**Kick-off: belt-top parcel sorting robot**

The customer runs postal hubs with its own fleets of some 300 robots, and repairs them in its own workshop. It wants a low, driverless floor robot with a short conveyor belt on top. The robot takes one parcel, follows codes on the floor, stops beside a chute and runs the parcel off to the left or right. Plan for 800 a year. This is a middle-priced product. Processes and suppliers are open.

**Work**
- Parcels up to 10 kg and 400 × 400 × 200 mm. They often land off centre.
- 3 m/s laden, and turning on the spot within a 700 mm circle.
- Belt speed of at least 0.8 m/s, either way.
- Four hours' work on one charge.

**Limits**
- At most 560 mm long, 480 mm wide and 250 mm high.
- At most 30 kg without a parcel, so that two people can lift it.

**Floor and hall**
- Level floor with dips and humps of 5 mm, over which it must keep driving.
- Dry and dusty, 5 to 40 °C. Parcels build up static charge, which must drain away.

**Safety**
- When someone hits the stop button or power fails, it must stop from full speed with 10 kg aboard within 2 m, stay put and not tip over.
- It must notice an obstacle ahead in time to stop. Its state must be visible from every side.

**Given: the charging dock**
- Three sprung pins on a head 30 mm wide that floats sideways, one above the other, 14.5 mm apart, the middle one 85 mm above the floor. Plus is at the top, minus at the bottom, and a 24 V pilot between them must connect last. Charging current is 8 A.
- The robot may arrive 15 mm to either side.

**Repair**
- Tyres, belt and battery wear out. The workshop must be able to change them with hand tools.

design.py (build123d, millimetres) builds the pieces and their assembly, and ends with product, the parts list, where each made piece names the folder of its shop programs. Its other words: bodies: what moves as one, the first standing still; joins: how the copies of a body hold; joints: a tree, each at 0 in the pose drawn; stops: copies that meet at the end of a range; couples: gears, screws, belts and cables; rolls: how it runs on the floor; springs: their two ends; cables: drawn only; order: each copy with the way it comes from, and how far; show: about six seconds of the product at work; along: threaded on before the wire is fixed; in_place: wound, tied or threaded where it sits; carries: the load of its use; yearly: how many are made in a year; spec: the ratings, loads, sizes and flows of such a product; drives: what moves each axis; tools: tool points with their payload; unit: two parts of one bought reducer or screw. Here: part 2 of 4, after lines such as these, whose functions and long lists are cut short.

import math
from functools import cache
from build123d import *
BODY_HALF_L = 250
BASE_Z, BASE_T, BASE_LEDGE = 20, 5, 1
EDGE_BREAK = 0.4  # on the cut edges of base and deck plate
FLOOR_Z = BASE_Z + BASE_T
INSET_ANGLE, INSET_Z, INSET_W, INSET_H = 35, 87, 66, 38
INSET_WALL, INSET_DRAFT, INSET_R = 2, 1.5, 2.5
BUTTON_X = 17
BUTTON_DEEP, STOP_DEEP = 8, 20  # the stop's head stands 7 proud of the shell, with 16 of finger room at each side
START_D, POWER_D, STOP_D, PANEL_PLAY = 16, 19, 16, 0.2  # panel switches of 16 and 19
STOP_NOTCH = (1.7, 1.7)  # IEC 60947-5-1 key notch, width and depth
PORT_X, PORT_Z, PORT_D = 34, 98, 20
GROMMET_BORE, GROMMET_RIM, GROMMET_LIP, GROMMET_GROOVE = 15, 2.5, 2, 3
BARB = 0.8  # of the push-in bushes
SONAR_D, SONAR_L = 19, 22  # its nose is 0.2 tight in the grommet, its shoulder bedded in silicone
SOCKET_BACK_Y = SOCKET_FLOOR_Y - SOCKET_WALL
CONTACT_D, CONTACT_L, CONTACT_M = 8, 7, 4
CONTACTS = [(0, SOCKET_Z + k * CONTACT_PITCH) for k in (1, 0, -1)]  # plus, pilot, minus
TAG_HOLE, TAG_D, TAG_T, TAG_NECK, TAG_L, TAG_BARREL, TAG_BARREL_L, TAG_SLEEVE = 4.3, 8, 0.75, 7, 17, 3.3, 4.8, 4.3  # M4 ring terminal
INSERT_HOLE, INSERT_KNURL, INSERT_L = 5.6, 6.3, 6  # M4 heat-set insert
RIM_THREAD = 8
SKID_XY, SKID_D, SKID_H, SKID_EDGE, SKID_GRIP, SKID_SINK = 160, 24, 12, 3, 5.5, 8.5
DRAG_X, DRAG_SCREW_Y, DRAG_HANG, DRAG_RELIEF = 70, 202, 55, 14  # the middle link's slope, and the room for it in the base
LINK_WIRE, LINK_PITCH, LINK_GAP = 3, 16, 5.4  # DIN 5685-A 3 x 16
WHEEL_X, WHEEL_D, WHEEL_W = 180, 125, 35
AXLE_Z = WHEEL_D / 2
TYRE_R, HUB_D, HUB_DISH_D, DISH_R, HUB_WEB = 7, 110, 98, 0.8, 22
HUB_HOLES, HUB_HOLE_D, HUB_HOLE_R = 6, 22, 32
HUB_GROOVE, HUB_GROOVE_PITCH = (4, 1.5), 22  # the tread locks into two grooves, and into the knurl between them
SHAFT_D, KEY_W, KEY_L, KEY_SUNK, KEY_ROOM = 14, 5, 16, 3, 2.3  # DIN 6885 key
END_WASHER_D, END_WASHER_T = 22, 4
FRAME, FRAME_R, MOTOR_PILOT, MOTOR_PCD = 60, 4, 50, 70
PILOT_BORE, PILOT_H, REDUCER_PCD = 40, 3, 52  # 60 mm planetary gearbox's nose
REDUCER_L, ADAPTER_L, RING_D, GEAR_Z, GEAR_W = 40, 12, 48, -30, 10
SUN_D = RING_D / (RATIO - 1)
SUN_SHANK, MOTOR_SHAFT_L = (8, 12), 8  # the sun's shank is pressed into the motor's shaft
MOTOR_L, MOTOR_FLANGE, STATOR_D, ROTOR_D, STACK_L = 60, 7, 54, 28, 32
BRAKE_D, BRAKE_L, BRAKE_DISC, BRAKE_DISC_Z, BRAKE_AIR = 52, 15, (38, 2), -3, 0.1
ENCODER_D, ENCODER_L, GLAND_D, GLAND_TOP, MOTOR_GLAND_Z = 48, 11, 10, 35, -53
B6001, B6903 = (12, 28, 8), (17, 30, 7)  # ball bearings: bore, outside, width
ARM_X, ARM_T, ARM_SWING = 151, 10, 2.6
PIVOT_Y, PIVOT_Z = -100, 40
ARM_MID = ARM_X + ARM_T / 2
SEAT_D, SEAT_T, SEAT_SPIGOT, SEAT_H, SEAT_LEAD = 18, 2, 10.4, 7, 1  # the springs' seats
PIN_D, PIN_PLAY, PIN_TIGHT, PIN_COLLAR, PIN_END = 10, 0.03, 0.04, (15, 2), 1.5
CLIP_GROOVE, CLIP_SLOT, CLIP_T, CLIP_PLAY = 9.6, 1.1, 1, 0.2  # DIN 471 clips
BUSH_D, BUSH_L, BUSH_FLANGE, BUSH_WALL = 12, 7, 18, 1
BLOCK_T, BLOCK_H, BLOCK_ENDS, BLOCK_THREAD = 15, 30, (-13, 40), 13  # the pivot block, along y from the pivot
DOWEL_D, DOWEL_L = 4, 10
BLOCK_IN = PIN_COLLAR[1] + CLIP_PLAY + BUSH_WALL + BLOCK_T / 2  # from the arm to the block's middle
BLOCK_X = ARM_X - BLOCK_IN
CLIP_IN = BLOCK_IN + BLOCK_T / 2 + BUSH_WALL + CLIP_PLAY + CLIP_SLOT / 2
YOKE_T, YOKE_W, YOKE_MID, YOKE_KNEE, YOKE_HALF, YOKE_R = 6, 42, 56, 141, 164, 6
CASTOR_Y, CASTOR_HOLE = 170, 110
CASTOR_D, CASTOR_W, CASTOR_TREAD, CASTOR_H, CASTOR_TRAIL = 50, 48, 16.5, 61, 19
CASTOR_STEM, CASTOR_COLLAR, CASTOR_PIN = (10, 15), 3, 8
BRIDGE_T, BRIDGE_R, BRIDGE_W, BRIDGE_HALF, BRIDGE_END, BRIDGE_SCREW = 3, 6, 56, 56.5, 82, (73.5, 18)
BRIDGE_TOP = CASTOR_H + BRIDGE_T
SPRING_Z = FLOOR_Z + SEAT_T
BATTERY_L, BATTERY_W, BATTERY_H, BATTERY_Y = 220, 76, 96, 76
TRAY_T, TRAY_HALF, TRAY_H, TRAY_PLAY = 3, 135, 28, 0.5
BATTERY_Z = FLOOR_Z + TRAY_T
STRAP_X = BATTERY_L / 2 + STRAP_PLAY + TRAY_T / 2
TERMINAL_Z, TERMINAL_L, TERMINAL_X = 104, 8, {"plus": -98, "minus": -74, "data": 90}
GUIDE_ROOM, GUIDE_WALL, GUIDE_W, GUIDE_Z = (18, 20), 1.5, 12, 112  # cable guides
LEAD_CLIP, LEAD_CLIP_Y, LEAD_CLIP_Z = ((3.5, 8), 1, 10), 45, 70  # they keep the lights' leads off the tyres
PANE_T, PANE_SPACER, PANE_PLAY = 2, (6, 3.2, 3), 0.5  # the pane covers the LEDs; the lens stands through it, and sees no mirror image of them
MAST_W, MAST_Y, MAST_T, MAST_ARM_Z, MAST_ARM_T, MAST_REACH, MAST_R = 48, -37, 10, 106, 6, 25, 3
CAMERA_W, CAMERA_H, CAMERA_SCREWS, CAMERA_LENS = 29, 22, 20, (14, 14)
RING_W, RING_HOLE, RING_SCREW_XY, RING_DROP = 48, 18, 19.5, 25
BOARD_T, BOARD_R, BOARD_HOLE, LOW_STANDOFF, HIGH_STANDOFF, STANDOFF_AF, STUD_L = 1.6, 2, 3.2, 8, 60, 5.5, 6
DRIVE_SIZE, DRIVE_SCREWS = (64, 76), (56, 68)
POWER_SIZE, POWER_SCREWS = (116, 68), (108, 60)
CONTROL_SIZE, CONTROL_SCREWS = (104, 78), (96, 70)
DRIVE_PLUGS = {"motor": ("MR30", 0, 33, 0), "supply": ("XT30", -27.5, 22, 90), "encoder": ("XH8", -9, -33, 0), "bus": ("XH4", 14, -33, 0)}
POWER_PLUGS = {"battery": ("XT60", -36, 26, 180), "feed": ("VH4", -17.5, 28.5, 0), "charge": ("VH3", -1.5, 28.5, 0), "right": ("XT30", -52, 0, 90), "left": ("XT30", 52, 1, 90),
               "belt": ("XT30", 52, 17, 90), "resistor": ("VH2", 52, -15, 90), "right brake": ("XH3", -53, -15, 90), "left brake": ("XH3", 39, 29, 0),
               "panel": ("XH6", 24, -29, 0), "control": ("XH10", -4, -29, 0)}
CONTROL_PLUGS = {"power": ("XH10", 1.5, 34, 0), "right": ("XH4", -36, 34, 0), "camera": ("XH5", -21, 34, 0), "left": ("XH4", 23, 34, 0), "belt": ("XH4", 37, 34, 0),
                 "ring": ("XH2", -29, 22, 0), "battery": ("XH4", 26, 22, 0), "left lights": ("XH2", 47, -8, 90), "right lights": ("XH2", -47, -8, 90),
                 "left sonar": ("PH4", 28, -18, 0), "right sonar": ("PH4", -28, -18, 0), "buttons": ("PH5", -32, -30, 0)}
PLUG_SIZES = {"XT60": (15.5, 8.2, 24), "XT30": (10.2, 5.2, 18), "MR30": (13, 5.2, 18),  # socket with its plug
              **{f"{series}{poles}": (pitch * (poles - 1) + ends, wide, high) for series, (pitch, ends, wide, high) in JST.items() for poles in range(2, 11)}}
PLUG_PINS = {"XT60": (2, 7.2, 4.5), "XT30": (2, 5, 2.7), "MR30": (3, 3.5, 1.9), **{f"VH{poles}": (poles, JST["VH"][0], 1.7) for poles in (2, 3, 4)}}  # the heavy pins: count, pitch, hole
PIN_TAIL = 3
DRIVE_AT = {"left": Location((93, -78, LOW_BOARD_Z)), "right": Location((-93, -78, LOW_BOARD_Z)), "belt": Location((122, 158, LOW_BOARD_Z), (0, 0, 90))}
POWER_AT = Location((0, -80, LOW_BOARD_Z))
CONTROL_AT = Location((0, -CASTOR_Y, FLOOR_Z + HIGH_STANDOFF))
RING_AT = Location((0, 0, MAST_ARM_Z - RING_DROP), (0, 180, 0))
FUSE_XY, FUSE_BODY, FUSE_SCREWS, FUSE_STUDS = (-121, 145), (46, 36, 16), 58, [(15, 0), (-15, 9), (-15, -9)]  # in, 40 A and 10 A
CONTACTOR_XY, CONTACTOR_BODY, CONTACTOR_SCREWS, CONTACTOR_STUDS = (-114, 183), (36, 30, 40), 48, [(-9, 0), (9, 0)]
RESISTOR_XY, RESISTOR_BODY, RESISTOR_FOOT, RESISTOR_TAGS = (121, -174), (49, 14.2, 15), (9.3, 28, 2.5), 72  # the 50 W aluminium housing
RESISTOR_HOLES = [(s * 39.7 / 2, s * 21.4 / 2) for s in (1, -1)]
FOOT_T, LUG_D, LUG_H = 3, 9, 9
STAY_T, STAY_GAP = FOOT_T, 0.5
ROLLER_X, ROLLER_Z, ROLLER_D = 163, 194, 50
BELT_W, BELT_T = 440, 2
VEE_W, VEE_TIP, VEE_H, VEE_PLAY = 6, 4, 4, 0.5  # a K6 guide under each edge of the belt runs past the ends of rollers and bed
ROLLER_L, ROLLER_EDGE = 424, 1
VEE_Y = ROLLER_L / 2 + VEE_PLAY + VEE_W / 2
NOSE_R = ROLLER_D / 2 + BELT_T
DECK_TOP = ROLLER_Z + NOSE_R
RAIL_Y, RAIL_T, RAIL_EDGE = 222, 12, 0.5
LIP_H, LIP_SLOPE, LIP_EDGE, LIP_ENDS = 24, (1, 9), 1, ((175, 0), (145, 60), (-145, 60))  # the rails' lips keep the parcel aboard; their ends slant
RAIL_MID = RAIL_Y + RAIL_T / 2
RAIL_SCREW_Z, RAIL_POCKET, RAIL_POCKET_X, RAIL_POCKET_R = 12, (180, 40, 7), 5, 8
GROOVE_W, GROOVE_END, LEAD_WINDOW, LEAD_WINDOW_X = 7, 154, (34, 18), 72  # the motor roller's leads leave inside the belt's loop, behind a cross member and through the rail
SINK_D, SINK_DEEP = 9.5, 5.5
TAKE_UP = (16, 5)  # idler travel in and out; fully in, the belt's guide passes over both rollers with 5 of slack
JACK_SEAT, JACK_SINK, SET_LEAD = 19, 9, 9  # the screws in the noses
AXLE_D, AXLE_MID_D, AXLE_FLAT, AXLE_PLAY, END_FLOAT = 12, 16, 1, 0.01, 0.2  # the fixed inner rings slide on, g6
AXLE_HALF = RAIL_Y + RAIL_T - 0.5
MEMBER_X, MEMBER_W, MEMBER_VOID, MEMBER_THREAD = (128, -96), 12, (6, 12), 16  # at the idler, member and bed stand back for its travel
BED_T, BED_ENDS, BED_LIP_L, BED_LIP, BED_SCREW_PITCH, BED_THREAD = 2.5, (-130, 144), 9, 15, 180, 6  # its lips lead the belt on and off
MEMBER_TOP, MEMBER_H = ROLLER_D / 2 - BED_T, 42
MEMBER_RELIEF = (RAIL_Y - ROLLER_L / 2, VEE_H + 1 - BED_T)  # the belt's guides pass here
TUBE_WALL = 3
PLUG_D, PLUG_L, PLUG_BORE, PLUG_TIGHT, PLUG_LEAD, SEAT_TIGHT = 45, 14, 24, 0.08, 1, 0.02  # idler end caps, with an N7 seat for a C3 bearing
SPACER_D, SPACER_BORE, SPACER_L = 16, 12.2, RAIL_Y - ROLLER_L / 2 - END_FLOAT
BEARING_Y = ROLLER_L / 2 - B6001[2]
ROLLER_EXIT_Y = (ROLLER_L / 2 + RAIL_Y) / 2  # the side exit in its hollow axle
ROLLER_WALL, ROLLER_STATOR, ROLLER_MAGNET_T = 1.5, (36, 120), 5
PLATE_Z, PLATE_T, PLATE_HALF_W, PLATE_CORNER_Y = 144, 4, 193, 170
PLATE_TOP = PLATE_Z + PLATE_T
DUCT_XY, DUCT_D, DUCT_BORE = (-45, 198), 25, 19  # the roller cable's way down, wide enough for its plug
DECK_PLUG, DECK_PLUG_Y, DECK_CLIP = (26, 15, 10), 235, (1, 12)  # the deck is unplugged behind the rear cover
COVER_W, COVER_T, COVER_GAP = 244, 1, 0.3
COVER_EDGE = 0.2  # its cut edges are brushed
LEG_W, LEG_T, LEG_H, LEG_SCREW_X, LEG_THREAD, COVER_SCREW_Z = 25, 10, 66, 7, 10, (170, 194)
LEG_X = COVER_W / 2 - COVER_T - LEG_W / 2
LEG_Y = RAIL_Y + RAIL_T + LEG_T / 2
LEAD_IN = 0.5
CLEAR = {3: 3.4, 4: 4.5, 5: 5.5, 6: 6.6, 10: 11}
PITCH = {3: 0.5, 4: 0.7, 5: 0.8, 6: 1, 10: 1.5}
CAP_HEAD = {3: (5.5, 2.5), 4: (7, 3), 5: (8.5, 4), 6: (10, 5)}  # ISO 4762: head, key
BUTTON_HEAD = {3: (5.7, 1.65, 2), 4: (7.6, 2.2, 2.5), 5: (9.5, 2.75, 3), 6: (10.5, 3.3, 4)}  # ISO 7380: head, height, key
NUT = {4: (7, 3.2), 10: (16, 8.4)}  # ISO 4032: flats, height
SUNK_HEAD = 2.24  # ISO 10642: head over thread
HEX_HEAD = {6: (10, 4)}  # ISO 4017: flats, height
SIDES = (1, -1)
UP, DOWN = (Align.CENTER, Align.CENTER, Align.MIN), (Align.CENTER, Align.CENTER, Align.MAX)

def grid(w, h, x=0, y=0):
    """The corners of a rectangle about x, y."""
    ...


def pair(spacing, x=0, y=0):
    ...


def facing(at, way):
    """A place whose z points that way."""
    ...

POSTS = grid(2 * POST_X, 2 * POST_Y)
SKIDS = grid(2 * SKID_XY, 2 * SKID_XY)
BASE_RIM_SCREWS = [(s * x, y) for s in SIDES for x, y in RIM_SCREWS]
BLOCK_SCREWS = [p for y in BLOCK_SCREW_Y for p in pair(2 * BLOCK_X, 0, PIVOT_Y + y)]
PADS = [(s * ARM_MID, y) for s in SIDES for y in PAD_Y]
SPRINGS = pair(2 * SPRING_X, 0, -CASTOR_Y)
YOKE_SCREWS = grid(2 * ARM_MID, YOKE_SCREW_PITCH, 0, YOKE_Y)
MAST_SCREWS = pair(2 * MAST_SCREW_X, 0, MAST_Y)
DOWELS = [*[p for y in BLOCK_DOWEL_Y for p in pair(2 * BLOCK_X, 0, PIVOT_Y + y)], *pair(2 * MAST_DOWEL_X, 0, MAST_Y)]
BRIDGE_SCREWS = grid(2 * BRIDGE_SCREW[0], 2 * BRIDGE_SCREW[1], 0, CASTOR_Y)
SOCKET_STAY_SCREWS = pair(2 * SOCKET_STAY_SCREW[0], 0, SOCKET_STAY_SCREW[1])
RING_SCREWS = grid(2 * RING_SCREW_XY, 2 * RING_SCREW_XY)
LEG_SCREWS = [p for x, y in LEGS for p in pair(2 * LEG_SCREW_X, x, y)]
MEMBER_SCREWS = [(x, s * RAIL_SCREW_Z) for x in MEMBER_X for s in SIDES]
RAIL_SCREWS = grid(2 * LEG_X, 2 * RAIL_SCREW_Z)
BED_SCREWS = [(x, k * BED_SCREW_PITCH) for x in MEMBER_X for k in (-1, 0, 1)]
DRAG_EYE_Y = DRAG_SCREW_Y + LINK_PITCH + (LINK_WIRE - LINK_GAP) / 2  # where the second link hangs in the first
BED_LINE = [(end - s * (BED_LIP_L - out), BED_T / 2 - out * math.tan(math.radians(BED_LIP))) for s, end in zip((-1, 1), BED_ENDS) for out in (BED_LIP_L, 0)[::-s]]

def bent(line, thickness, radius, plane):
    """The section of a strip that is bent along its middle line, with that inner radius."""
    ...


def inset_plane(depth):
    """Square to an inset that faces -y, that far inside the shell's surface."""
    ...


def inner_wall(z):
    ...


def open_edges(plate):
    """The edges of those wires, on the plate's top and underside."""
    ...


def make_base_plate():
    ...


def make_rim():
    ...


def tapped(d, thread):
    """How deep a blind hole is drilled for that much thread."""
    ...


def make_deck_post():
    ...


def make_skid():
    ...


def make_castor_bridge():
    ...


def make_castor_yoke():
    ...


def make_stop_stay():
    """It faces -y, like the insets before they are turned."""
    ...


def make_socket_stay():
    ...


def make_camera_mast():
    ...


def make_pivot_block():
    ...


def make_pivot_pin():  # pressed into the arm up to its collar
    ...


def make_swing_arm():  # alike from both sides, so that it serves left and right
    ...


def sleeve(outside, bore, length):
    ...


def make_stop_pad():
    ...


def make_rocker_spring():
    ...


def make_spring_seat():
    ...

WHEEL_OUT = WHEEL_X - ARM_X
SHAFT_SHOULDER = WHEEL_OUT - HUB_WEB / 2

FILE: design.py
def hub_blank():
    with BuildPart() as blank:
        Cylinder(HUB_D / 2, WHEEL_W)
        with Locations(*[(0, 0, s * HUB_GROOVE_PITCH / 2) for s in SIDES]):
            Cylinder(HUB_D / 2, HUB_GROOVE[0], mode=Mode.SUBTRACT)
            Cylinder(HUB_D / 2 - HUB_GROOVE[1], HUB_GROOVE[0])
    return blank.part


def make_wheel_hub():
    with BuildPart() as hub:
        add(hub_blank())
        for s in SIDES:
            with Locations(facing((0, 0, s * HUB_WEB / 2), (0, 0, s))):
                Cylinder(HUB_DISH_D / 2, WHEEL_W, align=UP, mode=Mode.SUBTRACT)
                CounterSinkHole(SHAFT_D / 2, SHAFT_D / 2 + LEAD_IN, HUB_WEB / 2, 90)
        fillet(hub.edges().filter_by(lambda e: abs(e.length - math.pi * HUB_DISH_D) < 0.1 and abs(e.center().Z) < HUB_WEB / 2 + 1), DISH_R)
        with PolarLocations(HUB_HOLE_R, HUB_HOLES, 30):
            Hole(HUB_HOLE_D / 2)
        Box(SHAFT_D / 2 + KEY_ROOM, KEY_W, WHEEL_W, align=(Align.MIN, Align.CENTER, Align.CENTER), mode=Mode.SUBTRACT)
    return hub.part


def make_wheel_washer():
    return sleeve(END_WASHER_D, CLEAR[5], END_WASHER_T)


def make_tyre():
    with BuildPart() as tyre:
        Cylinder(WHEEL_D / 2, WHEEL_W)
        fillet(tyre.edges().filter_by(GeomType.CIRCLE), TYRE_R)
        add(hub_blank(), mode=Mode.SUBTRACT)
    return tyre.part


# The deck


def plate_plan():
    tab_x, tab_y = LEG_X + LEG_W / 2 - COVER_GAP, LEG_Y + LEG_T / 2
    quarter = [(PLATE_HALF_W, PLATE_CORNER_Y), (tab_x, RAIL_Y + RAIL_T - 1), (tab_x, tab_y)]
    half = quarter + [(-x, y) for x, y in quarter[::-1]]
    with BuildSketch() as plan:
        Polygon(*half, *[(-x, -y) for x, y in half], align=None)
        fillet(plan.vertices(), 1.5)
        for d, places in (CLEAR[6], POSTS), (CLEAR[4], LEG_SCREWS), (DUCT_D, [DUCT_XY]):
            with Locations(*places):
                Circle(d / 2, mode=Mode.SUBTRACT)
    return plan.sketch


def make_deck_plate():
    with BuildPart() as plate:
        extrude(plate_plan(), PLATE_T)
        chamfer(open_edges(plate), EDGE_BREAK)
    return plate.part


def make_deck_leg():
    with BuildPart() as leg:
        Box(LEG_W, LEG_T, LEG_H, align=UP)
        with Locations(*pair(2 * LEG_SCREW_X)):
            Hole(4 / 2, tapped(4, LEG_THREAD))
        with Locations(*[facing((0, 0, ROLLER_Z + s * RAIL_SCREW_Z - PLATE_TOP), (0, 1, 0)) for s in SIDES]):
            Hole(CLEAR[5] / 2)
        with Locations(*[facing((LEG_W / 2, 0, z - PLATE_TOP), (1, 0, 0)) for z in COVER_SCREW_Z]):
            Hole(3 / 2, tapped(3, RIM_THREAD))
    return leg.part


IDLER_SLOT = (AXLE_D + sum(TAKE_UP) + 0.1, AXLE_D + 0.1)
IDLER_SLOT_X = -ROLLER_X + (TAKE_UP[0] - TAKE_UP[1]) / 2


def parcel_lip(up):
    """It rises from the rail's top edge, which lies toward +y or -y, and slopes down to the belt."""
    foot, head = LIP_SLOPE
    with BuildPart() as lip:
        with BuildSketch(Plane((0, 0, 0), x_dir=(0, up, 0), z_dir=(up, 0, 0))) as section:
            Polygon((NOSE_R - 2, foot), (NOSE_R, foot), (NOSE_R + LIP_H, head), (NOSE_R + LIP_H, RAIL_T), (NOSE_R - 2, RAIL_T), align=None)
            fillet(section.vertices().group_by(Axis.X)[-1], LIP_EDGE)
        extrude(amount=ROLLER_X, both=True)
        with BuildSketch():
            Polygon(*[(s * x, s * y) for s in SIDES for x, y in LIP_ENDS], align=None)
        extrude(amount=2 * RAIL_T, mode=Mode.INTERSECT)
    return lip.part


def rail(grooved):
    """The inner face lies on z = 0; the motor roller is at +x."""
    nose = ROLLER_X + NOSE_R
    with BuildPart() as bar:
        with BuildSketch():
            SlotCenterToCenter(2 * ROLLER_X, 2 * NOSE_R)
        extrude(amount=RAIL_T)
        with BuildSketch():
            with Locations((RAIL_POCKET_X, 0)):
                RectangleRounded(*RAIL_POCKET[:2], RAIL_POCKET_R)
            if grooved:  # the motor roller's cable lies here
                SlotOverall(GROOVE_END, GROOVE_W, align=(Align.MIN, Align.CENTER))
        extrude(amount=RAIL_POCKET[2], mode=Mode.SUBTRACT)
        with BuildSketch():
            with Locations((IDLER_SLOT_X, 0)):
                SlotOverall(*IDLER_SLOT)
            with Locations((ROLLER_X, 0)):
                Circle(AXLE_D / 2)
            with Locations(*RAIL_SCREWS):
                Circle(5 / 2)
            if grooved:
                with Locations((LEAD_WINDOW_X, 0)):
                    SlotOverall(*LEAD_WINDOW)
        extrude(amount=RAIL_T, mode=Mode.SUBTRACT)
        chamfer(open_edges(bar), RAIL_EDGE)
        with Locations((0, 0, RAIL_T)), Locations(*MEMBER_SCREWS):
            CounterBoreHole(CLEAR[5] / 2, SINK_D / 2, SINK_DEEP)
        with Locations(facing((-nose, 0, RAIL_T / 2), (-1, 0, 0))):  # jack screw
            CounterBoreHole(CLEAR[5] / 2, JACK_SINK / 2, NOSE_R - JACK_SEAT, NOSE_R)
        with Locations(facing((nose, 0, RAIL_T / 2), (1, 0, 0))):  # set screw on the motor roller's flat
            CounterBoreHole(5 / 2, CLEAR[5] / 2, SET_LEAD, NOSE_R)
        add(parcel_lip(-1 if grooved else 1))  # the rear rail is turned over
    return bar.part


def make_front_rail():
    return rail(False)


def make_rear_rail():
    return rail(True)


def member_section():
    with BuildSketch() as section:
        with Locations((0, MEMBER_TOP - MEMBER_H / 2)):
            RectangleRounded(MEMBER_W, MEMBER_H, 1)
        RectangleRounded(*MEMBER_VOID, 2, mode=Mode.SUBTRACT)
        with GridLocations(0, 2 * RAIL_SCREW_Z, 1, 2):  # screw ports
            Circle((5 - PITCH[5]) / 2, mode=Mode.SUBTRACT)
    return section.sketch


def make_cross_member():
    with BuildPart() as member:
        extrude(Plane.XZ * member_section(), RAIL_Y, both=True)
        with Locations(*[facing((0, s * RAIL_Y, z * RAIL_SCREW_Z), (0, s, 0)) for s in SIDES for z in SIDES]):
            Hole(5 / 2, MEMBER_THREAD)
        with Locations((0, 0, MEMBER_TOP)):
            with GridLocations(0, BED_SCREW_PITCH, 1, 3):
                Hole(3 / 2, MEMBER_TOP - RAIL_SCREW_Z)
            with GridLocations(0, 2 * RAIL_Y, 1, 2):
                Box(MEMBER_W, 2 * MEMBER_RELIEF[0], MEMBER_RELIEF[1], align=DOWN, mode=Mode.SUBTRACT)
    return member.part


def make_slider_bed():
    with BuildPart() as bed:
        extrude(bent(BED_LINE, BED_T, BED_T, Plane.XZ), ROLLER_L / 2, both=True)
        with Locations((0, 0, BED_T)), Locations(*BED_SCREWS):
            CounterSinkHole(CLEAR[3] / 2, 3 * SUNK_HEAD / 2, BED_T, 90)
    return bed.part


def make_idler_tube():
    r, end = ROLLER_D / 2, ROLLER_L / 2
    half = [(r, end - ROLLER_EDGE), (r - ROLLER_EDGE, end), (PLUG_D / 2 + LEAD_IN, end), (PLUG_D / 2, end - LEAD_IN), (PLUG_D / 2, end - PLUG_L), (r - TUBE_WALL, end - PLUG_L)]
    with BuildPart() as tube:
        with BuildSketch(Plane.XZ):
            Polygon(*half, *[(x, -z) for x, z in half[::-1]], align=None)
        revolve(axis=Axis.Z)
    return tube.part


def make_idler_cap():
    with BuildPart() as cap:
        Cylinder((PLUG_D + PLUG_TIGHT) / 2, PLUG_L, align=DOWN)
        chamfer(cap.edges().sort_by(Axis.Z)[0], PLUG_LEAD)
        CounterBoreHole(PLUG_BORE / 2, (B6001[1] - SEAT_TIGHT) / 2, B6001[2])
        chamfer(cap.edges().group_by(Axis.Z)[-1].sort_by(SortBy.RADIUS)[0], LEAD_IN)
    return cap.part


def make_idler_axle():
    with BuildPart() as axle:
        Cylinder(AXLE_MID_D / 2, 2 * (BEARING_Y - END_FLOAT))
        Cylinder((AXLE_D - AXLE_PLAY) / 2, 2 * AXLE_HALF)
        ends = axle.edges().filter_by(GeomType.CIRCLE).sort_by(Axis.Z)
        chamfer([ends[0], ends[-1]], LEAD_IN)
        with Locations(*[facing((0, 0, s * RAIL_MID), (1, 0, 0)) for s in SIDES]):
            Hole(5 / 2)
    return axle.part


def make_axle_spacer():
    return sleeve(SPACER_D, SPACER_BORE, SPACER_L)


COVER_H = DECK_TOP - PLATE_Z
COVER_DEEP = BODY_HALF_L - RAIL_Y - RAIL_T - COVER_GAP


def make_end_cover():
    """The face lies on y = 0 and looks to -y."""
    t, side, top = COVER_T, (COVER_W - COVER_T) / 2, COVER_H - COVER_T / 2
    cut_edges = lambda strip: strip.faces().filter_by(lambda f: f.area < t * f.outer_wire().length / 2).edges()
    with BuildPart() as cheeks:
        extrude(bent([(-side, COVER_DEEP), (-side, t / 2), (side, t / 2), (side, COVER_DEEP)], t, t, Plane.XY), COVER_H - 2 * t, dir=(0, 0, 1))
        chamfer(cut_edges(cheeks), COVER_EDGE)
    with BuildPart() as flange:
        extrude(bent([(t / 2, COVER_H / 2), (t / 2, top), (COVER_DEEP, top)], t, t, Plane.YZ), COVER_W / 2 - 2 * t - COVER_GAP, both=True)
        chamfer(cut_edges(flange), COVER_EDGE)
    with BuildPart() as cover:
        add([cheeks.part, flange.part])
        with Locations(*[facing((0, BODY_HALF_L - LEG_Y, z - PLATE_Z), (1, 0, 0)) for z in COVER_SCREW_Z]):
            Hole(CLEAR[3] / 2)
    return cover.part


# Boards


def board(size, screws, plugs, bore=0):
    with BuildPart() as laminate:
        with BuildSketch():
            RectangleRounded(*size, BOARD_R)
            with GridLocations(*screws, 2, 2):
                Circle(BOARD_HOLE / 2, mode=Mode.SUBTRACT)
            for kind, x, y, turn in plugs:
                if kind in PLUG_PINS:
                    count, pitch, hole = PLUG_PINS[kind]
                    with Locations(Location((x, y), turn)), GridLocations(pitch, 0, count, 1):
                        Circle(hole / 2, mode=Mode.SUBTRACT)
            if bore:
                Circle(bore / 2, mode=Mode.SUBTRACT)
        extrude(amount=BOARD_T)
    return laminate.part


def make_drive_board():
    return board(DRIVE_SIZE, DRIVE_SCREWS, DRIVE_PLUGS.values())


def make_power_board():
    return board(POWER_SIZE, POWER_SCREWS, POWER_PLUGS.values())


def make_control_board():
    return board(CONTROL_SIZE, CONTROL_SCREWS, CONTROL_PLUGS.values())


def make_ring_light_board():
    return board((RING_W, RING_W), (2 * RING_SCREW_XY, 2 * RING_SCREW_XY), [], RING_HOLE)


# Bought units


def make_reducer_case():
    with BuildPart() as case:
        Cylinder(FRAME / 2, REDUCER_L - ADAPTER_L, align=DOWN)
        Cylinder(PILOT_BORE / 2 - 0.01, PILOT_H, align=UP)
        with BuildSketch(Plane.XY.offset(-REDUCER_L)):
            RectangleRounded(FRAME + 0.2, FRAME + 0.2, FRAME_R)
        extrude(amount=ADAPTER_L)
        Hole(B6903[1] / 2)
        with Locations((0, 0, GEAR_Z - 1)):
            Cylinder(RING_D / 2, GEAR_W + 6, align=UP, mode=Mode.SUBTRACT)
        with PolarLocations(REDUCER_PCD / 2, 4, 45):
            Hole(5 / 2, ADAPTER_L)
        with Locations((0, 0, -REDUCER_L)):
            Hole(MOTOR_PILOT / 2, PILOT_H + LEAD_IN)
            with PolarLocations(MOTOR_PCD / 2, 4, 45):
                Hole(4 / 2, ADAPTER_L - 1)
    return case.part


SHAFT_END = SHAFT_SHOULDER + HUB_WEB - LEAD_IN


def make_reducer_output():  # planets at their pitch circles
    planet = (RING_D - SUN_D) / 2
    with BuildPart() as output:
        Cylinder(SHAFT_D / 2 - 0.01, SHAFT_END, align=UP)
        chamfer(output.edges().sort_by(Axis.Z)[-1], LEAD_IN)
        with Locations((0, 0, GEAR_Z + GEAR_W + LEAD_IN)):
            Cylinder(B6903[0] / 2 - 0.02, SHAFT_SHOULDER - GEAR_Z - GEAR_W - LEAD_IN, align=UP)
            Cylinder(RING_D / 2 - 2, 4, align=UP)
        with Locations((0, 0, GEAR_Z)), PolarLocations((SUN_D + planet) / 2, 3):
            Cylinder(planet / 2 - 0.2, GEAR_W, align=UP)
            Cylinder(3, GEAR_W + 1, align=UP)
        with BuildSketch(Plane((SHAFT_D / 2 - KEY_SUNK, 0, WHEEL_OUT), x_dir=(0, 0, 1), z_dir=(1, 0, 0))):
            SlotOverall(KEY_L, KEY_W)
        extrude(amount=KEY_W, mode=Mode.SUBTRACT)
        with Locations((0, 0, SHAFT_END)):
            Hole(5 / 2, 14)
    return output.part


def make_reducer_input():  # the sun gear at its pitch circle
    with BuildPart() as sun, Locations((0, 0, MOTOR_SHAFT_L - REDUCER_L)):
        Cylinder(SUN_D / 2, REDUCER_L + GEAR_Z + GEAR_W - MOTOR_SHAFT_L, align=UP)
        Cylinder(SUN_SHANK[0] / 2 + 0.01, SUN_SHANK[1], align=DOWN)
    return sun.part


def make_reducer_bearing():
    return sleeve(B6903[1], B6903[0] + 0.04, B6903[2])


def make_motor_case():
    with BuildPart() as case:
        with BuildSketch():
            RectangleRounded(FRAME, FRAME, FRAME_R)
        extrude(amount=-MOTOR_L)
        with BuildSketch(Plane.XY.offset(-MOTOR_FLANGE)), PolarLocations(MOTOR_PCD / 2 + 5, 4, 45):  # room for the screws
            SlotCenterToCenter(10, 9)
        extrude(amount=-MOTOR_L, mode=Mode.SUBTRACT)
        Cylinder(MOTOR_PILOT / 2 - 0.01, PILOT_H, align=UP)
        with Locations(facing((0, FRAME / 2 - 1, MOTOR_GLAND_Z), (0, 1, 0))):
            Cylinder(GLAND_D / 2, GLAND_TOP - FRAME / 2 + 1, align=UP)
        with PolarLocations(MOTOR_PCD / 2, 4, 45):
            Hole(CLEAR[4] / 2)
        Hole(B6001[1] / 2)
        with Locations((0, 0, -MOTOR_L / 2)):
            Cylinder(STATOR_D / 2, MOTOR_L - 2 * B6001[2], mode=Mode.SUBTRACT)
    return case.part


def make_motor_stator():
    with BuildPart() as stator, Locations((0, 0, -MOTOR_L / 2)):
        Cylinder(STATOR_D / 2, STACK_L)
        Cylinder(STATOR_D / 2 - 3, STACK_L + 9)  # winding heads
        Hole(ROTOR_D / 2 + 0.5)
    return stator.part


def make_motor_rotor():
    end = MOTOR_L + BRAKE_L + ENCODER_L / 2 - 1
    with BuildPart() as rotor:
        with Locations((0, 0, MOTOR_SHAFT_L)):
            Cylinder(B6001[0] / 2, MOTOR_SHAFT_L + end, align=DOWN)
            Hole(SUN_SHANK[0] / 2, SUN_SHANK[1] + 1)
        with Locations((0, 0, -MOTOR_L / 2)):
            Cylinder(ROTOR_D / 2, STACK_L)
        with Locations((0, 0, -end)):
            Cylinder(ENCODER_D / 2 - 8, 1, align=UP)  # code disc
    return rotor.part


def make_motor_bearing():
    return sleeve(B6001[1], B6001[0] + 0.04, B6001[2])


def make_motor_brake():  # magnet, springs, armature and end plate as one piece, drawn released
    with BuildPart() as brake:
        Cylinder(BRAKE_D / 2, BRAKE_L, align=DOWN)
        with Locations(facing((0, 0, -BRAKE_L / 2), (0, 1, 0))):
            Cylinder(GLAND_D / 2 - 2, GLAND_TOP, align=UP)
        with Locations((0, 0, BRAKE_DISC_Z)):
            Cylinder(BRAKE_DISC[0] / 2 + 1, BRAKE_DISC[1] + 2 * BRAKE_AIR, mode=Mode.SUBTRACT)
        Hole(B6001[0] / 2 + 1)
    return brake.part


def make_brake_disc():  # on two flats of the motor's shaft
    return sleeve(BRAKE_DISC[0], B6001[0], BRAKE_DISC[1])


def make_motor_encoder():
    with BuildPart() as cap:
        Cylinder(ENCODER_D / 2, ENCODER_L, align=DOWN)
        fillet(cap.edges().sort_by(Axis.Z)[0], 1.5)
        with Locations(facing((0, 0, -ENCODER_L / 2), (0, 1, 0))):
            Cylinder(GLAND_D / 2 - 1, GLAND_TOP, align=UP)
        Cylinder(ENCODER_D / 2 - 3, ENCODER_L - 5, align=DOWN, mode=Mode.SUBTRACT)
    return cap.part


def make_key():
    with BuildPart() as key:
        with BuildSketch():
            SlotOverall(KEY_L, KEY_W)
        extrude(amount=KEY_W)
    return key.part


def make_bush():
    with BuildPart() as bush:
        Cylinder(BUSH_D / 2, BUSH_L - BUSH_WALL, align=DOWN)
        Cylinder(BUSH_FLANGE / 2, BUSH_WALL, align=UP)
        with Locations((0, 0, BUSH_WALL)):
            CounterSinkHole(PIN_D / 2, PIN_D / 2 + LEAD_IN, BUSH_L, 90)
    return bush.part


def make_circlip():
    r, band, lug, gap = CLIP_GROOVE / 2, 1.8, 3.3, 2.4
    with BuildPart() as clip:
        with BuildSketch():
            with Locations((0, 0.2 * band)):
                Circle(r + 0.8 * band)
            Rectangle(gap + 6, r + lug, align=(Align.CENTER, Align.MAX))
            Circle(r + lug, mode=Mode.INTERSECT)
            Circle(r, mode=Mode.SUBTRACT)
            Rectangle(gap, 2 * r + lug, align=(Align.CENTER, Align.MAX), mode=Mode.SUBTRACT)
            with Locations(*pair(gap + 3, 0, -r - 1.2)):
                Circle(0.75, mode=Mode.SUBTRACT)
        extrude(amount=CLIP_T)
    return clip.part


CASTOR_AXLE = (CASTOR_TRAIL, 0, CASTOR_D / 2 - CASTOR_H)
CASTOR_PIN_L = CASTOR_COLLAR + 0.45 * CASTOR_D


def make_castor_stem():
    with BuildPart() as stem:
        Cylinder(CASTOR_STEM[0] / 2, CASTOR_STEM[1], align=UP)
        chamfer(stem.edges().sort_by(Axis.Z)[-1], 1)
        with BuildSketch():
            RegularPolygon(0.8 * CASTOR_STEM[0], 6, major_radius=False)
        extrude(amount=-CASTOR_COLLAR)
        Cylinder(CASTOR_PIN / 2, CASTOR_PIN_L, align=DOWN)
    return stem.part


def make_castor_hood():
    gap, axle = CASTOR_W - 2 * CASTOR_TREAD, Location(CASTOR_AXLE, (90, 0, 0))
    with BuildPart() as hood:
        with BuildSketch(Plane.XZ), Locations(CASTOR_AXLE[::2]):
            Circle(CASTOR_D / 2 + 3)
            Rectangle(3 * CASTOR_D, 3 * CASTOR_D, rotation=35, align=(Align.CENTER, Align.MAX), mode=Mode.SUBTRACT)
        extrude(amount=CASTOR_W / 2 - 0.5, both=True)
        fillet(hood.edges().filter_by(GeomType.CIRCLE), 1.5)
        with Locations((0, 0, -CASTOR_COLLAR - 0.2)):
            Cylinder(gap / 2 + 1.5, CASTOR_D / 2, align=DOWN)
        with Locations(axle):
            Cylinder(0.3 * CASTOR_D, gap)
            with Locations(*[(0, 0, s * (CASTOR_W + gap) / 4) for s in SIDES]):
                Cylinder(CASTOR_D / 2 + 1, CASTOR_TREAD, mode=Mode.SUBTRACT)
            Cylinder(3, CASTOR_W - 8)
        Hole(CASTOR_PIN / 2 + 0.1, CASTOR_PIN_L + 0.2)
    return hood.part


def make_castor_wheel():
    with BuildPart() as wheel, Locations(CASTOR_AXLE), Locations(facing((0, CASTOR_W / 2, 0), (0, 1, 0))):
        Cylinder(CASTOR_D / 2, CASTOR_TREAD - 0.3, align=DOWN)
        fillet(wheel.edges().filter_by(GeomType.CIRCLE), 2.5)
        Hole(0.36 * CASTOR_D, 1.5)
        Cylinder(0.12 * CASTOR_D, 3, align=DOWN)
        with Locations((0, 0, -CASTOR_TREAD)):
            Hole(3.1, CASTOR_TREAD - 3.9)
    return wheel.part


ROLLER_STATOR_Y = BEARING_Y - ROLLER_STATOR[1] / 2 - 20


def make_roller_axle():  # with the motor's stator
    with BuildPart() as axle:
        Cylinder(AXLE_D / 2 - 0.02, 2 * AXLE_HALF)
        chamfer(axle.edges().filter_by(GeomType.CIRCLE), LEAD_IN)
        with Locations((0, 0, ROLLER_STATOR_Y)):
            Cylinder(ROLLER_STATOR[0] / 2, ROLLER_STATOR[1])
        with Locations(*[(AXLE_D - AXLE_FLAT, 0, s * RAIL_MID) for s in SIDES]):
            Box(AXLE_D, AXLE_D, RAIL_T - 4, mode=Mode.SUBTRACT)
        with Locations(facing((-AXLE_D / 2, 0, ROLLER_EXIT_Y), (-1, 0, 0))):
            Hole(GROOVE_W / 2, AXLE_D / 2)
    return axle.part


def make_roller_tube():  # with the motor's magnets
    with BuildPart() as tube:
        Cylinder(ROLLER_D / 2, ROLLER_L)
        chamfer(tube.edges().filter_by(GeomType.CIRCLE), ROLLER_EDGE)
        Cylinder(ROLLER_D / 2 - ROLLER_WALL, 2 * BEARING_Y - 4, mode=Mode.SUBTRACT)
        with Locations((0, 0, ROLLER_STATOR_Y)):
            Cylinder(ROLLER_D / 2 - ROLLER_WALL, ROLLER_STATOR[1])
            Cylinder(ROLLER_D / 2 - ROLLER_WALL - ROLLER_MAGNET_T, ROLLER_STATOR[1], mode=Mode.SUBTRACT)
        Hole(B6001[1] / 2)
    return tube.part


def make_belt():
    flank = (VEE_W - VEE_TIP) / 2
    with BuildPart() as guide:
        with BuildSketch(Plane.XZ):
            SlotCenterToCenter(2 * ROLLER_X, ROLLER_D + BELT_T)
            SlotCenterToCenter(2 * ROLLER_X, ROLLER_D - 2 * VEE_H, mode=Mode.SUBTRACT)
        extrude(amount=VEE_W / 2, both=True)
        with BuildSketch(Plane.XZ.offset(-VEE_W / 2), Plane.XZ.offset(VEE_W / 2).reverse()):
            SlotCenterToCenter(2 * ROLLER_X, ROLLER_D)
        extrude(amount=flank, taper=math.degrees(math.atan(VEE_H / flank)), mode=Mode.SUBTRACT)
    with BuildPart() as belt:
        with BuildSketch(Plane.XZ):
            SlotCenterToCenter(2 * ROLLER_X, 2 * NOSE_R)
            SlotCenterToCenter(2 * ROLLER_X, ROLLER_D, mode=Mode.SUBTRACT)
        extrude(amount=BELT_W / 2, both=True)
        with GridLocations(0, 2 * VEE_Y, 1, 2):
            add(guide.part)
    return belt.part


def make_earthing_drag():  # one link of the chain
    with BuildSketch() as loop:
        SlotOverall(LINK_PITCH + LINK_WIRE, LINK_GAP + LINK_WIRE)
    with BuildPart() as link:
        with BuildSketch(Plane.YZ), Locations(((LINK_GAP + LINK_WIRE) / 2, 0)):
            Circle(LINK_WIRE / 2)
        sweep(path=loop.wire())
    return link.part


def make_bearing_inner():
    return sleeve(17.1, B6001[0], B6001[2])


def make_bearing_outer():
    return sleeve(B6001[1], 17.3, B6001[2])


def make_battery():
    with BuildPart() as pack:
        Box(BATTERY_L, BATTERY_W, BATTERY_H, align=UP)
        fillet(pack.edges(), 3)
        with Locations(*[facing((x, BATTERY_W / 2, TERMINAL_Z - BATTERY_Z), (0, 1, 0)) for x in TERMINAL_X.values()]):
            Cylinder(6, TERMINAL_L, align=UP)
    return pack.part


def footed(body, screws, studs):
    """A housing on a foot with two screw holes, and terminals on top."""
    with BuildPart() as unit:
        with BuildSketch():
            RectangleRounded(screws + 10, body[1], 3)
            with Locations(*pair(screws)):
                Circle(CLEAR[4] / 2, mode=Mode.SUBTRACT)
        extrude(amount=FOOT_T)
        with BuildSketch():
            RectangleRounded(body[0], body[1] - 1, 2)
        extrude(amount=body[2])
        with Locations((0, 0, body[2])), Locations(*studs):
            Cylinder(LUG_D / 2, LUG_H, align=UP)
    return unit.part


def make_fuse_holder():
    return footed(FUSE_BODY, FUSE_SCREWS, FUSE_STUDS)


def make_contactor():
    return footed(CONTACTOR_BODY, CONTACTOR_SCREWS, CONTACTOR_STUDS)


def make_brake_resistor():
    with BuildPart() as resistor:
        Box(*RESISTOR_BODY, align=UP)
        fillet(resistor.edges().filter_by(Axis.X).group_by(Axis.Z)[-1], 3)
        with BuildSketch():
            for x, y in RESISTOR_HOLES:
                with Locations((x, math.copysign(RESISTOR_FOOT[1] / 4, y))):
                    Rectangle(RESISTOR_FOOT[0], RESISTOR_FOOT[1] / 2)
            with Locations(*RESISTOR_HOLES):
                Circle(BOARD_HOLE / 2, mode=Mode.SUBTRACT)
        extrude(amount=RESISTOR_FOOT[2])
        with Locations((0, 0, RESISTOR_BODY[2] / 2)):
            Box(RESISTOR_TAGS, 4, 1, align=DOWN)
    return resistor.part


def make_camera():
    with BuildPart() as camera:
        Box(CAMERA_W, CAMERA_W, CAMERA_H, align=DOWN)
        fillet(camera.edges().filter_by(Axis.Z), 2)
        with Locations((0, 0, -CAMERA_H)):
            Cylinder(CAMERA_LENS[0] / 2, CAMERA_LENS[1], align=DOWN)
        with GridLocations(CAMERA_SCREWS, CAMERA_SCREWS, 2, 2):
            Hole(3 / 2, 6)
    return camera.part


def make_sonar():
    with BuildPart() as sonar:
        with Locations((0, 0, -GROMMET_GROOVE - GROMMET_LIP)):
            Cylinder(GROMMET_BORE / 2 + 0.1, GROMMET_GROOVE + GROMMET_LIP + 1, align=UP)
            Cylinder(SONAR_D / 2, SONAR_L, align=DOWN)
        fillet(sonar.edges().sort_by(Axis.Z)[-1], 1)
    return sonar.part


def grommet(panel, hole, bore):
    with BuildPart() as ring:
        Cylinder(hole / 2 + GROMMET_RIM, GROMMET_LIP, align=UP)
        with Locations((0, 0, -panel)):
            Cylinder(hole / 2 + BARB, GROMMET_LIP, align=DOWN)
        fillet(ring.edges().filter_by(GeomType.CIRCLE), 0.4 * GROMMET_LIP)
        Cylinder(hole / 2, panel, align=DOWN)
        Hole(bore / 2)
    return ring.part


def make_sonar_grommet():
    return grommet(GROMMET_GROOVE, PORT_D, GROMMET_BORE)


def make_deck_grommet():
    return grommet(PLATE_T, DUCT_D, DUCT_BORE)


def make_deck_connector():  # the keyed socket on the body's lead and the roller's plug in it, as one piece
    long, wide, high = DECK_PLUG
    with BuildPart() as mated:
        with BuildSketch(Plane.XZ):
            RectangleRounded(wide, high, DECK_CLIP[0])
        extrude(amount=DECK_CLIP[1] / 2 + 1, both=True)
        Box(wide - 2, long, high - 2)
    return mated.part


def make_cable_guide(room, wall, width):  # drawn shut, without its latch
    with BuildPart() as guide:
        with BuildSketch(Plane.XZ):
            RectangleRounded(*[v + 2 * wall for v in room], 2 * wall)
            RectangleRounded(*room, wall, mode=Mode.SUBTRACT)
        extrude(amount=width / 2, both=True)
    return guide.part


@cache
def make_connector(kind):  # the keyed socket on the board and the lead's plug in it, as one piece
    long, wide, high = PLUG_SIZES[kind]
    with BuildPart() as mated:
        with BuildSketch() as socket:
            Rectangle(long, wide)
            chamfer(socket.vertices().group_by(Axis.X)[0], wide / 4)
        extrude(amount=0.6 * high)
        Box(long - 3, wide - 1.4, high, align=UP)
        if kind in PLUG_PINS:
            count, pitch, hole = PLUG_PINS[kind]
            with GridLocations(pitch, 0, count, 1):
                Cylinder(hole / 2 - 0.1, PIN_TAIL, align=DOWN)
    return mated.part


BUTTON_SIZES = {START_D: (18, 12, 15, 33), POWER_D: (22, 14.5, 16, 37)}  # head, button, thread length, depth with the tabs
BUTTON_HEAD_H, BUTTON_TRAVEL, TAB_L, PANEL_NUT_H, STOP_NUT_H = 2, 2.5, 7, 3, 4

STOP_HEAD, STOP_COLLAR, STOP_RISE, STOP_TRAVEL, STOP_THREAD, STOP_DEPTH, STOP_STEM = (29, 14), (22, 5), 27, 4, 9.5, 34, 13
STOP_BLOCK, STOP_TABS = 20, (13, 8.8)  # two contacts, one above the other


def make_button_body(d):
    head, button, thread, depth = BUTTON_SIZES[d]
    with BuildPart() as body:
        Cylinder(head / 2, BUTTON_HEAD_H, align=UP)
        chamfer(body.edges().sort_by(Axis.Z)[-1], 0.8)
        Cylinder(d / 2, thread, align=DOWN)
        Cylinder(d / 2 - 1, depth - TAB_L, align=DOWN)
        with GridLocations(d / 4, 0, 3, 1):
            Box(0.5, 2.8, depth, align=DOWN)
        if d == POWER_D:  # the lamp's tabs
            with GridLocations(0, d / 2, 1, 2):
                Box(2.8, 0.5, depth, align=DOWN)
        with Locations((0, 0, BUTTON_HEAD_H)):
            Hole(button / 2 + 0.1, 2 * BUTTON_TRAVEL + 0.1)
    return body.part


def make_button(d):
    with BuildPart() as button:
        with Locations((0, 0, BUTTON_HEAD_H - BUTTON_TRAVEL)):
            Cylinder(BUTTON_SIZES[d][1] / 2, BUTTON_TRAVEL + 0.3, align=UP)
        fillet(button.edges().sort_by(Axis.Z)[-1], 0.25)
    return button.part


def make_panel_nut(d):
    with BuildPart() as nut:
        with BuildSketch(Plane.XY.offset(-INSET_WALL)):
            RegularPolygon(BUTTON_SIZES[d][0] / 2, 6, major_radius=False)
            Circle(d / 2, mode=Mode.SUBTRACT)
        extrude(amount=-PANEL_NUT_H)
    return nut.part


def make_stop_body():
    with BuildPart() as body:
        Cylinder(STOP_COLLAR[0] / 2, STOP_COLLAR[1], align=UP)
        fillet(body.edges().sort_by(Axis.Z)[-1], 1.2)
        Cylinder(STOP_D / 2, STOP_THREAD, align=DOWN)
        Box(STOP_NOTCH[0] - PANEL_PLAY, STOP_D / 2 + STOP_NOTCH[1], INSET_WALL - PANEL_PLAY, align=(Align.CENTER, Align.MIN, Align.MAX))  # key
        with Locations((0, 0, STOP_COLLAR[1])):
            Hole(STOP_STEM / 2 + 0.15, STOP_TRAVEL + 1)
    return body.part


def make_stop_head():
    with BuildPart() as head:
        with Locations((0, 0, STOP_RISE)):
            Cylinder(STOP_HEAD[0] / 2, STOP_HEAD[1], align=DOWN)
            fillet(head.edges().sort_by(Axis.Z)[-1], STOP_HEAD[1] / 2)
            fillet(head.edges().sort_by(Axis.Z)[0], 1.5)
            Cylinder(STOP_STEM / 2, STOP_RISE - STOP_COLLAR[1] + 0.8, align=DOWN)
    return head.part


def make_stop_nut():
    with BuildPart() as nut:
        with BuildSketch(Plane.XY.offset(-INSET_WALL)):
            Circle(STOP_COLLAR[0] / 2)
            Circle(STOP_D / 2, mode=Mode.SUBTRACT)
            with PolarLocations(STOP_COLLAR[0] / 2, 12):
                Circle(1, mode=Mode.SUBTRACT)
        extrude(amount=-STOP_NUT_H)
    return nut.part


def make_stop_contacts():
    with BuildPart() as block, Locations((0, 0, -STOP_THREAD)):
        Box(STOP_BLOCK, STOP_BLOCK, 6, align=DOWN)
        fillet(block.edges().filter_by(Axis.Z), 2)
        with GridLocations(0, STOP_TABS[1], 1, 2):
            Box(17.8, 8.5, STOP_DEPTH - STOP_THREAD - 6, align=DOWN)
        with GridLocations(*STOP_TABS, 2, 2):
            Box(0.5, 2.8, STOP_DEPTH - STOP_THREAD, align=DOWN)
    return block.part


# Screws, nuts and pins


def hexagon(flats, z, depth):
    with BuildPart() as prism:
        with BuildSketch(Plane.XY.offset(z)):
            RegularPolygon(flats / 2, 6, major_radius=False)
        extrude(amount=-depth)
    return prism.part


@cache
def make_cap_screw(d, length):
    head, key = CAP_HEAD[d]
    with BuildPart() as screw:
        Cylinder(head / 2, d, align=UP)
        Cylinder(d / 2, length, align=DOWN)
        ends = screw.edges().filter_by(GeomType.CIRCLE).sort_by(Axis.Z)
        chamfer([ends[0], ends[-1]], d / 10)
        add(hexagon(key, d, 0.55 * d), mode=Mode.SUBTRACT)
    return screw.part


@cache
def make_button_screw(d, length):
    head, high, key = BUTTON_HEAD[d]
    with BuildPart() as screw:
        with BuildSketch(Plane.XZ):
            with BuildLine():
                Polyline((0.65 * key, high), (0, high), (0, -length), (0.4 * d, -length), (d / 2, d / 10 - length), (d / 2, 0), (head / 2, 0), (head / 2, 0.15 * high))
                RadiusArc((head / 2, 0.15 * high), (0.65 * key, high), -0.65 * head)
            make_face()
        revolve(axis=Axis.Z)
        add(hexagon(key, high, 0.7 * high), mode=Mode.SUBTRACT)
    return screw.part


def make_sunk_screw(d, length):
    with BuildPart() as screw:
        Cone(d / 2, SUNK_HEAD * d / 2, (SUNK_HEAD - 1) * d / 2, align=DOWN)
        Cylinder(d / 2, length, align=DOWN)
        add(hexagon(BUTTON_HEAD[d][2], 0, 0.4 * d), mode=Mode.SUBTRACT)
    return screw.part


def make_set_screw(d, length):
    with BuildPart() as screw:
        Cylinder(d / 2, length, align=DOWN)
        chamfer(screw.edges().sort_by(Axis.Z)[0], 0.12 * d)
        add(hexagon(d / 2, 0, 0.8 * d), mode=Mode.SUBTRACT)
    return screw.part


@cache
def make_nut(d):
    flats, high = NUT[d]
    with BuildPart() as nut:
        add(hexagon(flats, high, high))
        Hole(d / 2)
    return nut.part


def make_hex_bolt(d, length):
    flats, high = HEX_HEAD[d]
    with BuildPart() as bolt:
        Cylinder(0.58 * flats, high, align=UP)
        chamfer(bolt.edges().sort_by(Axis.Z)[-1], 0.08 * flats)
        add(hexagon(flats, high, high), mode=Mode.INTERSECT)
        Cylinder(d / 2, length, align=DOWN)
        chamfer(bolt.edges().sort_by(Axis.Z)[0], d / 10)
    return bolt.part


def make_ring_terminal():
    with BuildPart() as terminal:
        with BuildSketch():
            Circle(TAG_D / 2)
            with Locations((TAG_NECK / 2 - 0.1, 0)):
                Rectangle(TAG_NECK - 0.2, 0.85 * TAG_BARREL)
            Circle(TAG_HOLE / 2, mode=Mode.SUBTRACT)
        extrude(amount=TAG_T)
        with BuildSketch(Plane.YZ.offset(TAG_NECK - 0.8)), Locations((0, TAG_BARREL / 2)):
            Circle(TAG_BARREL / 2)
            Circle(TAG_BARREL / 2 - TAG_T, mode=Mode.SUBTRACT)
        extrude(amount=TAG_BARREL_L)
    return terminal.part


def make_terminal_sleeve():
    with BuildPart() as cover:
        with BuildSketch(Plane.YZ.offset(TAG_NECK)), Locations((0, TAG_BARREL / 2)):
            Circle(TAG_SLEEVE / 2)
            Circle(TAG_BARREL / 2 + 0.03, mode=Mode.SUBTRACT)
        extrude(amount=TAG_L - TAG_NECK)
        fillet(cover.edges().filter_by(GeomType.CIRCLE).group_by(Axis.X)[-1].sort_by(SortBy.RADIUS)[-1], 0.2)
    return cover.part


@cache
def make_standoff(length):
    with BuildPart() as standoff:
        Cylinder(0.59 * STANDOFF_AF, length, align=UP)
        chamfer(standoff.edges().filter_by(GeomType.CIRCLE), 0.08 * STANDOFF_AF)
        add(hexagon(STANDOFF_AF, length, length), rotation=(0, 0, 30), mode=Mode.INTERSECT)
        Cylinder(3 / 2 - 0.65 * PITCH[3], STUD_L, align=DOWN)
        with Locations((0, 0, -STUD_L)):
            Cylinder(3 / 2, STUD_L - 1.5 * PITCH[3], align=UP)
        chamfer(standoff.edges().sort_by(Axis.Z)[0], 0.6 * PITCH[3])
        with Locations((0, 0, length)):
            Hole(3 / 2, STUD_L)
    return standoff.part


def make_dowel():
    with BuildPart() as dowel:
        Cylinder(DOWEL_D / 2, DOWEL_L, align=UP)
        chamfer(dowel.edges().filter_by(GeomType.CIRCLE), 0.4)
    return dowel.part


def make_insert():  # without the knurl, which melts its way into the hole's wall
    with BuildPart() as insert:
        Cylinder(INSERT_HOLE / 2, INSERT_L, align=DOWN)
        Hole(4 / 2)
    return insert.part


# Places

AXLE = {s: Plane((s * ARM_X, 0, AXLE_Z), x_dir=(0, 1, 0), z_dir=(s, 0, 0)).location for s in SIDES}
MOTOR = {s: AXLE[s] * Location((0, 0, -REDUCER_L), (0, 0, 90 - 90 * s)) for s in SIDES}
ARMS = [Plane((s * ARM_MID, 0, AXLE_Z), x_dir=(0, 1, 0), z_dir=(1, 0, 0)).location for s in SIDES]
PIVOTS = [facing((s * ARM_X, PIVOT_Y, PIVOT_Z), (s, 0, 0)) for s in SIDES]
CASTOR = {s: Location((0, -s * CASTOR_Y, CASTOR_H), (0, 0, 90)) for s in SIDES}
BUTTON_INSET, STOP_INSET = Rot(0, 0, -INSET_ANGLE), Rot(0, 0, INSET_ANGLE)
START_AT, POWER_BUTTON_AT = [BUTTON_INSET * inset_plane(BUTTON_DEEP).location * Pos(s * BUTTON_X, 0) for s in (-1, 1)]
STOP_AT = STOP_INSET * inset_plane(STOP_DEEP).location
ROLLER_AT, IDLER_AT = [Plane((s * ROLLER_X, 0, ROLLER_Z), x_dir=(1, 0, 0), z_dir=(0, 1, 0)).location for s in SIDES]
ENDS = {1: Rot(0, 0, 0), -1: Rot(180, 0, 0)}
HALF_TURNS = (Rot(0, 0, 0), Rot(0, 0, 180))
GUIDE_X = STRAP_X + TRAY_T / 2 + GUIDE_WALL + GUIDE_ROOM[0] / 2
LEAD_CLIP_X = inner_wall(LEAD_CLIP_Z) - LEAD_CLIP[0][0] / 2 - LEAD_CLIP[1]
TAG_Y = SOCKET_BACK_Y - 2 * NUT[CONTACT_M][1]  # behind the two nuts that lock each contact
TAGS = [Plane((x, TAG_Y, z), x_dir=(-1, 0, 0), z_dir=(0, -1, 0)).location for x, z in CONTACTS]
PANE_Z = MAST_ARM_Z - RING_DROP - BOARD_T - PANE_SPACER[2] - PANE_T
DECK_PLUG_AT = Location((0, DECK_PLUG_Y, PLATE_TOP + DECK_CLIP[0] + DECK_PLUG[2] / 2), (0, 0, 90))
PLUGS = {(name, plug): (kind, at * Location((x, y, BOARD_T), (0, 0, turn)))
         for name, at, plugs in [*[(f"{n} drive", at, DRIVE_PLUGS) for n, at in DRIVE_AT.items()], ("power", POWER_AT, POWER_PLUGS), ("control", CONTROL_AT, CONTROL_PLUGS)]
         for plug, (kind, x, y, turn) in plugs.items()}


def from_below(places, z=BASE_Z):
    return [facing((x, y, z), (0, 0, -1)) for x, y in places]


def from_above(places, z):
    return [Pos(x, y, z) for x, y in places]


def round_axle(at, circle, z, way=1):
    return [at * p * Pos(0, 0, z) * ENDS[way] for p in PolarLocations(circle / 2, 4, 45).local_locations]


def on_rails(places, y):
    return [facing((x, s * y, ROLLER_Z + z), (0, s, 0)) for s in SIDES for x, z in places]


def on_socket(places, y, way):
    return [facing((x, y, z), (0, way, 0)) for x, z in places]


def chain():
    """The drag's links: the first is screwed flat under the base, the second hangs from it, the third trails on the floor."""
    eye = Plane((DRAG_X, DRAG_EYE_Y, BASE_Z - LINK_WIRE / 2), x_dir=(0, 1, 0), z_dir=(0, 0, 1)).location
    inside, outside, slack = (LINK_PITCH - LINK_WIRE) / 2, (LINK_PITCH + LINK_WIRE) / 2, (LINK_GAP - LINK_WIRE) / 2
    hung = eye * Rot(0, DRAG_HANG, 0) * Pos(inside, 0)
    bow = hung * Pos(inside - slack, 0)
    trail = math.degrees(math.asin((bow.position.Z - LINK_WIRE / 2) / (2 * outside + slack)))
    return [eye * Pos(-outside, 0), hung * Rot(90, 0, 0), bow * Rot(0, trail - DRAG_HANG, 0) * Pos(outside + slack, 0)]


def copies(piece, places):
    return [place * piece for place in places]


def connectors(kind):
    return copies(make_connector(kind), [at for k, at in PLUGS.values() if k == kind])


if __name__ == "__main__":
    axles, motors, castors = list(AXLE.values()), list(MOTOR.values()), list(CASTOR.values())
    brakes = [m * Pos(0, 0, -MOTOR_L) for m in motors]
    idler_ends = [IDLER_AT * e for e in ENDS.values()]
    seats = from_above(SPRINGS, FLOOR_Z) + from_below(SPRINGS, CASTOR_H)
    assembly = Compound(children=[
        Pos(0, 0, BASE_Z) * make_base_plate(),  # Base plate-1
        *copies(make_rim(), [Pos(0, 0, FLOOR_Z) * t for t in HALF_TURNS]),  # Rim
        *copies(make_button_screw(3, 12), from_below(BASE_RIM_SCREWS)),  # Rim screw
        *copies(make_skid(), from_below(SKIDS)),  # Skid
        *copies(make_button_screw(4, 10), from_below(SKIDS, BASE_Z - SKID_GRIP)),  # Skid screw
        chain()[0] * make_earthing_drag(),  # Earthing drag-1
        chain()[1] * make_earthing_drag(),  # Drag middle link-1
        chain()[2] * make_earthing_drag(),  # Drag end link-1
        *copies(make_button_screw(5, 8), from_below([(DRAG_X, DRAG_SCREW_Y)], BASE_Z - LINK_WIRE)),  # Drag screw
        *copies(make_dowel(), from_above(DOWELS, BASE_Z + 1)),  # Dowel
        *copies(make_deck_post(), from_above(POSTS, FLOOR_Z)),  # Deck post
        *copies(make_pivot_block(), from_above(pair(2 * BLOCK_X, 0, PIVOT_Y), FLOOR_Z)),  # Pivot block
        *copies(make_button_screw(6, 16), from_below(POSTS + BLOCK_SCREWS)),  # Chassis screw
        *copies(make_stop_pad(), from_above(PADS, FLOOR_Z)),  # Stop pad
        *copies(make_pivot_pin(), PIVOTS),  # Pivot pin
        *copies(make_circlip(), [p * Pos(0, 0, -CLIP_IN - CLIP_T / 2) for p in PIVOTS]),  # Circlip
        *copies(make_swing_arm(), ARMS),  # Swing arm
        *copies(make_bush(), [p * Pos(0, 0, -BLOCK_IN) * e * Pos(0, 0, BLOCK_T / 2) for p in PIVOTS for e in ENDS.values()]),  # Pivot bush
        *copies(make_reducer_case(), axles),  # Reducer case
        *copies(make_reducer_bearing(), [a * Pos(0, 0, PILOT_H - k * (B6903[2] + 1)) for a in axles for k in (1, 2)]),  # Reducer bearing
        *copies(make_reducer_output(), axles),  # Reducer output
        *copies(make_reducer_input(), axles),  # Reducer sun
        *copies(make_cap_screw(5, 20), [p for a in axles for p in round_axle(a, REDUCER_PCD, ARM_T)]),  # Reducer screw
        *copies(make_motor_case(), motors),  # Motor case
        *copies(make_motor_stator(), motors),  # Motor stator
        *copies(make_motor_bearing(), [m * Pos(0, 0, z) for m in motors for z in (-B6001[2], -MOTOR_L)]),  # Motor bearing
        *copies(make_motor_rotor(), motors),  # Motor rotor
        *copies(make_motor_brake(), brakes),  # Motor brake
        *copies(make_brake_disc(), [b * Pos(0, 0, BRAKE_DISC_Z - BRAKE_DISC[1] / 2) for b in brakes]),  # Brake disc
        *copies(make_motor_encoder(), [b * Pos(0, 0, -BRAKE_L) for b in brakes]),  # Motor encoder
        *copies(make_cap_screw(4, 16), [p for m in motors for p in round_axle(m, MOTOR_PCD, -MOTOR_FLANGE, -1)]),  # Motor screw
        *copies(make_key(), [a * Location((SHAFT_D / 2 - KEY_SUNK, 0, WHEEL_OUT), (0, 90, 0)) for a in axles]),  # Wheel key
        *copies(make_wheel_hub(), [a * Pos(0, 0, WHEEL_OUT) for a in axles]),  # Wheel hub
        *copies(make_tyre(), [a * Pos(0, 0, WHEEL_OUT) for a in axles]),  # Tyre
        *copies(make_wheel_washer(), [a * Pos(0, 0, SHAFT_SHOULDER + HUB_WEB) for a in axles]),  # Wheel washer
        *copies(make_button_screw(5, 16), [a * Pos(0, 0, SHAFT_SHOULDER + HUB_WEB + END_WASHER_T) for a in axles]),  # Wheel screw
        Pos(0, 0, CASTOR_H) * make_castor_yoke(),  # Castor yoke-1
        *copies(make_cap_screw(5, 16), from_above(YOKE_SCREWS, CASTOR_H + YOKE_T)),  # Yoke screw
        *copies(make_spring_seat(), seats),  # Spring seat
        *copies(make_button_screw(4, 12), [s * Pos(0, 0, SEAT_H) for s in seats]),  # Seat screw
        *copies(make_rocker_spring(), from_above(SPRINGS, SPRING_Z)),  # Rocker spring
        Pos(0, CASTOR_Y, 0) * make_castor_bridge(),  # Castor bridge-1
        *copies(make_button_screw(5, 8), from_above(BRIDGE_SCREWS, FLOOR_Z + BRIDGE_T)),  # Bridge screw
        STOP_INSET * make_stop_stay(),  # Stop stay-1
        Pos(0, 0, 0) * make_socket_stay(),  # Socket stay-1
        *copies(make_button_screw(3, 8), from_above(SOCKET_STAY_SCREWS, BRIDGE_TOP + STAY_T)),  # Stay screw
        *copies(make_castor_stem(), castors),  # Castor stem
        *copies(make_castor_hood(), castors),  # Castor hood
        *copies(make_castor_wheel(), [c * Pos(CASTOR_TRAIL, 0) * t * Pos(-CASTOR_TRAIL, 0) for c in castors for t in HALF_TURNS]),  # Castor wheel
        *copies(make_nut(CASTOR_STEM[0]), [c * Pos(0, 0, t) for c, t in zip(castors, (YOKE_T, BRIDGE_T))]),  # Castor nut
        Pos(0, 0, 0) * make_camera_mast(),  # Camera mast-1
        *copies(make_button_screw(4, 14), from_below(MAST_SCREWS)),  # Mast screw
        Pos(0, 0, MAST_ARM_Z) * make_camera(),  # Camera-1
        *copies(make_button_screw(3, 10), from_above(grid(CAMERA_SCREWS, CAMERA_SCREWS), MAST_ARM_Z + MAST_ARM_T)),  # Camera screw
        *copies(make_standoff(RING_DROP), from_below(RING_SCREWS, MAST_ARM_Z)),  # Ring light standoff
        RING_AT * make_ring_light_board(),  # Ring light board-1
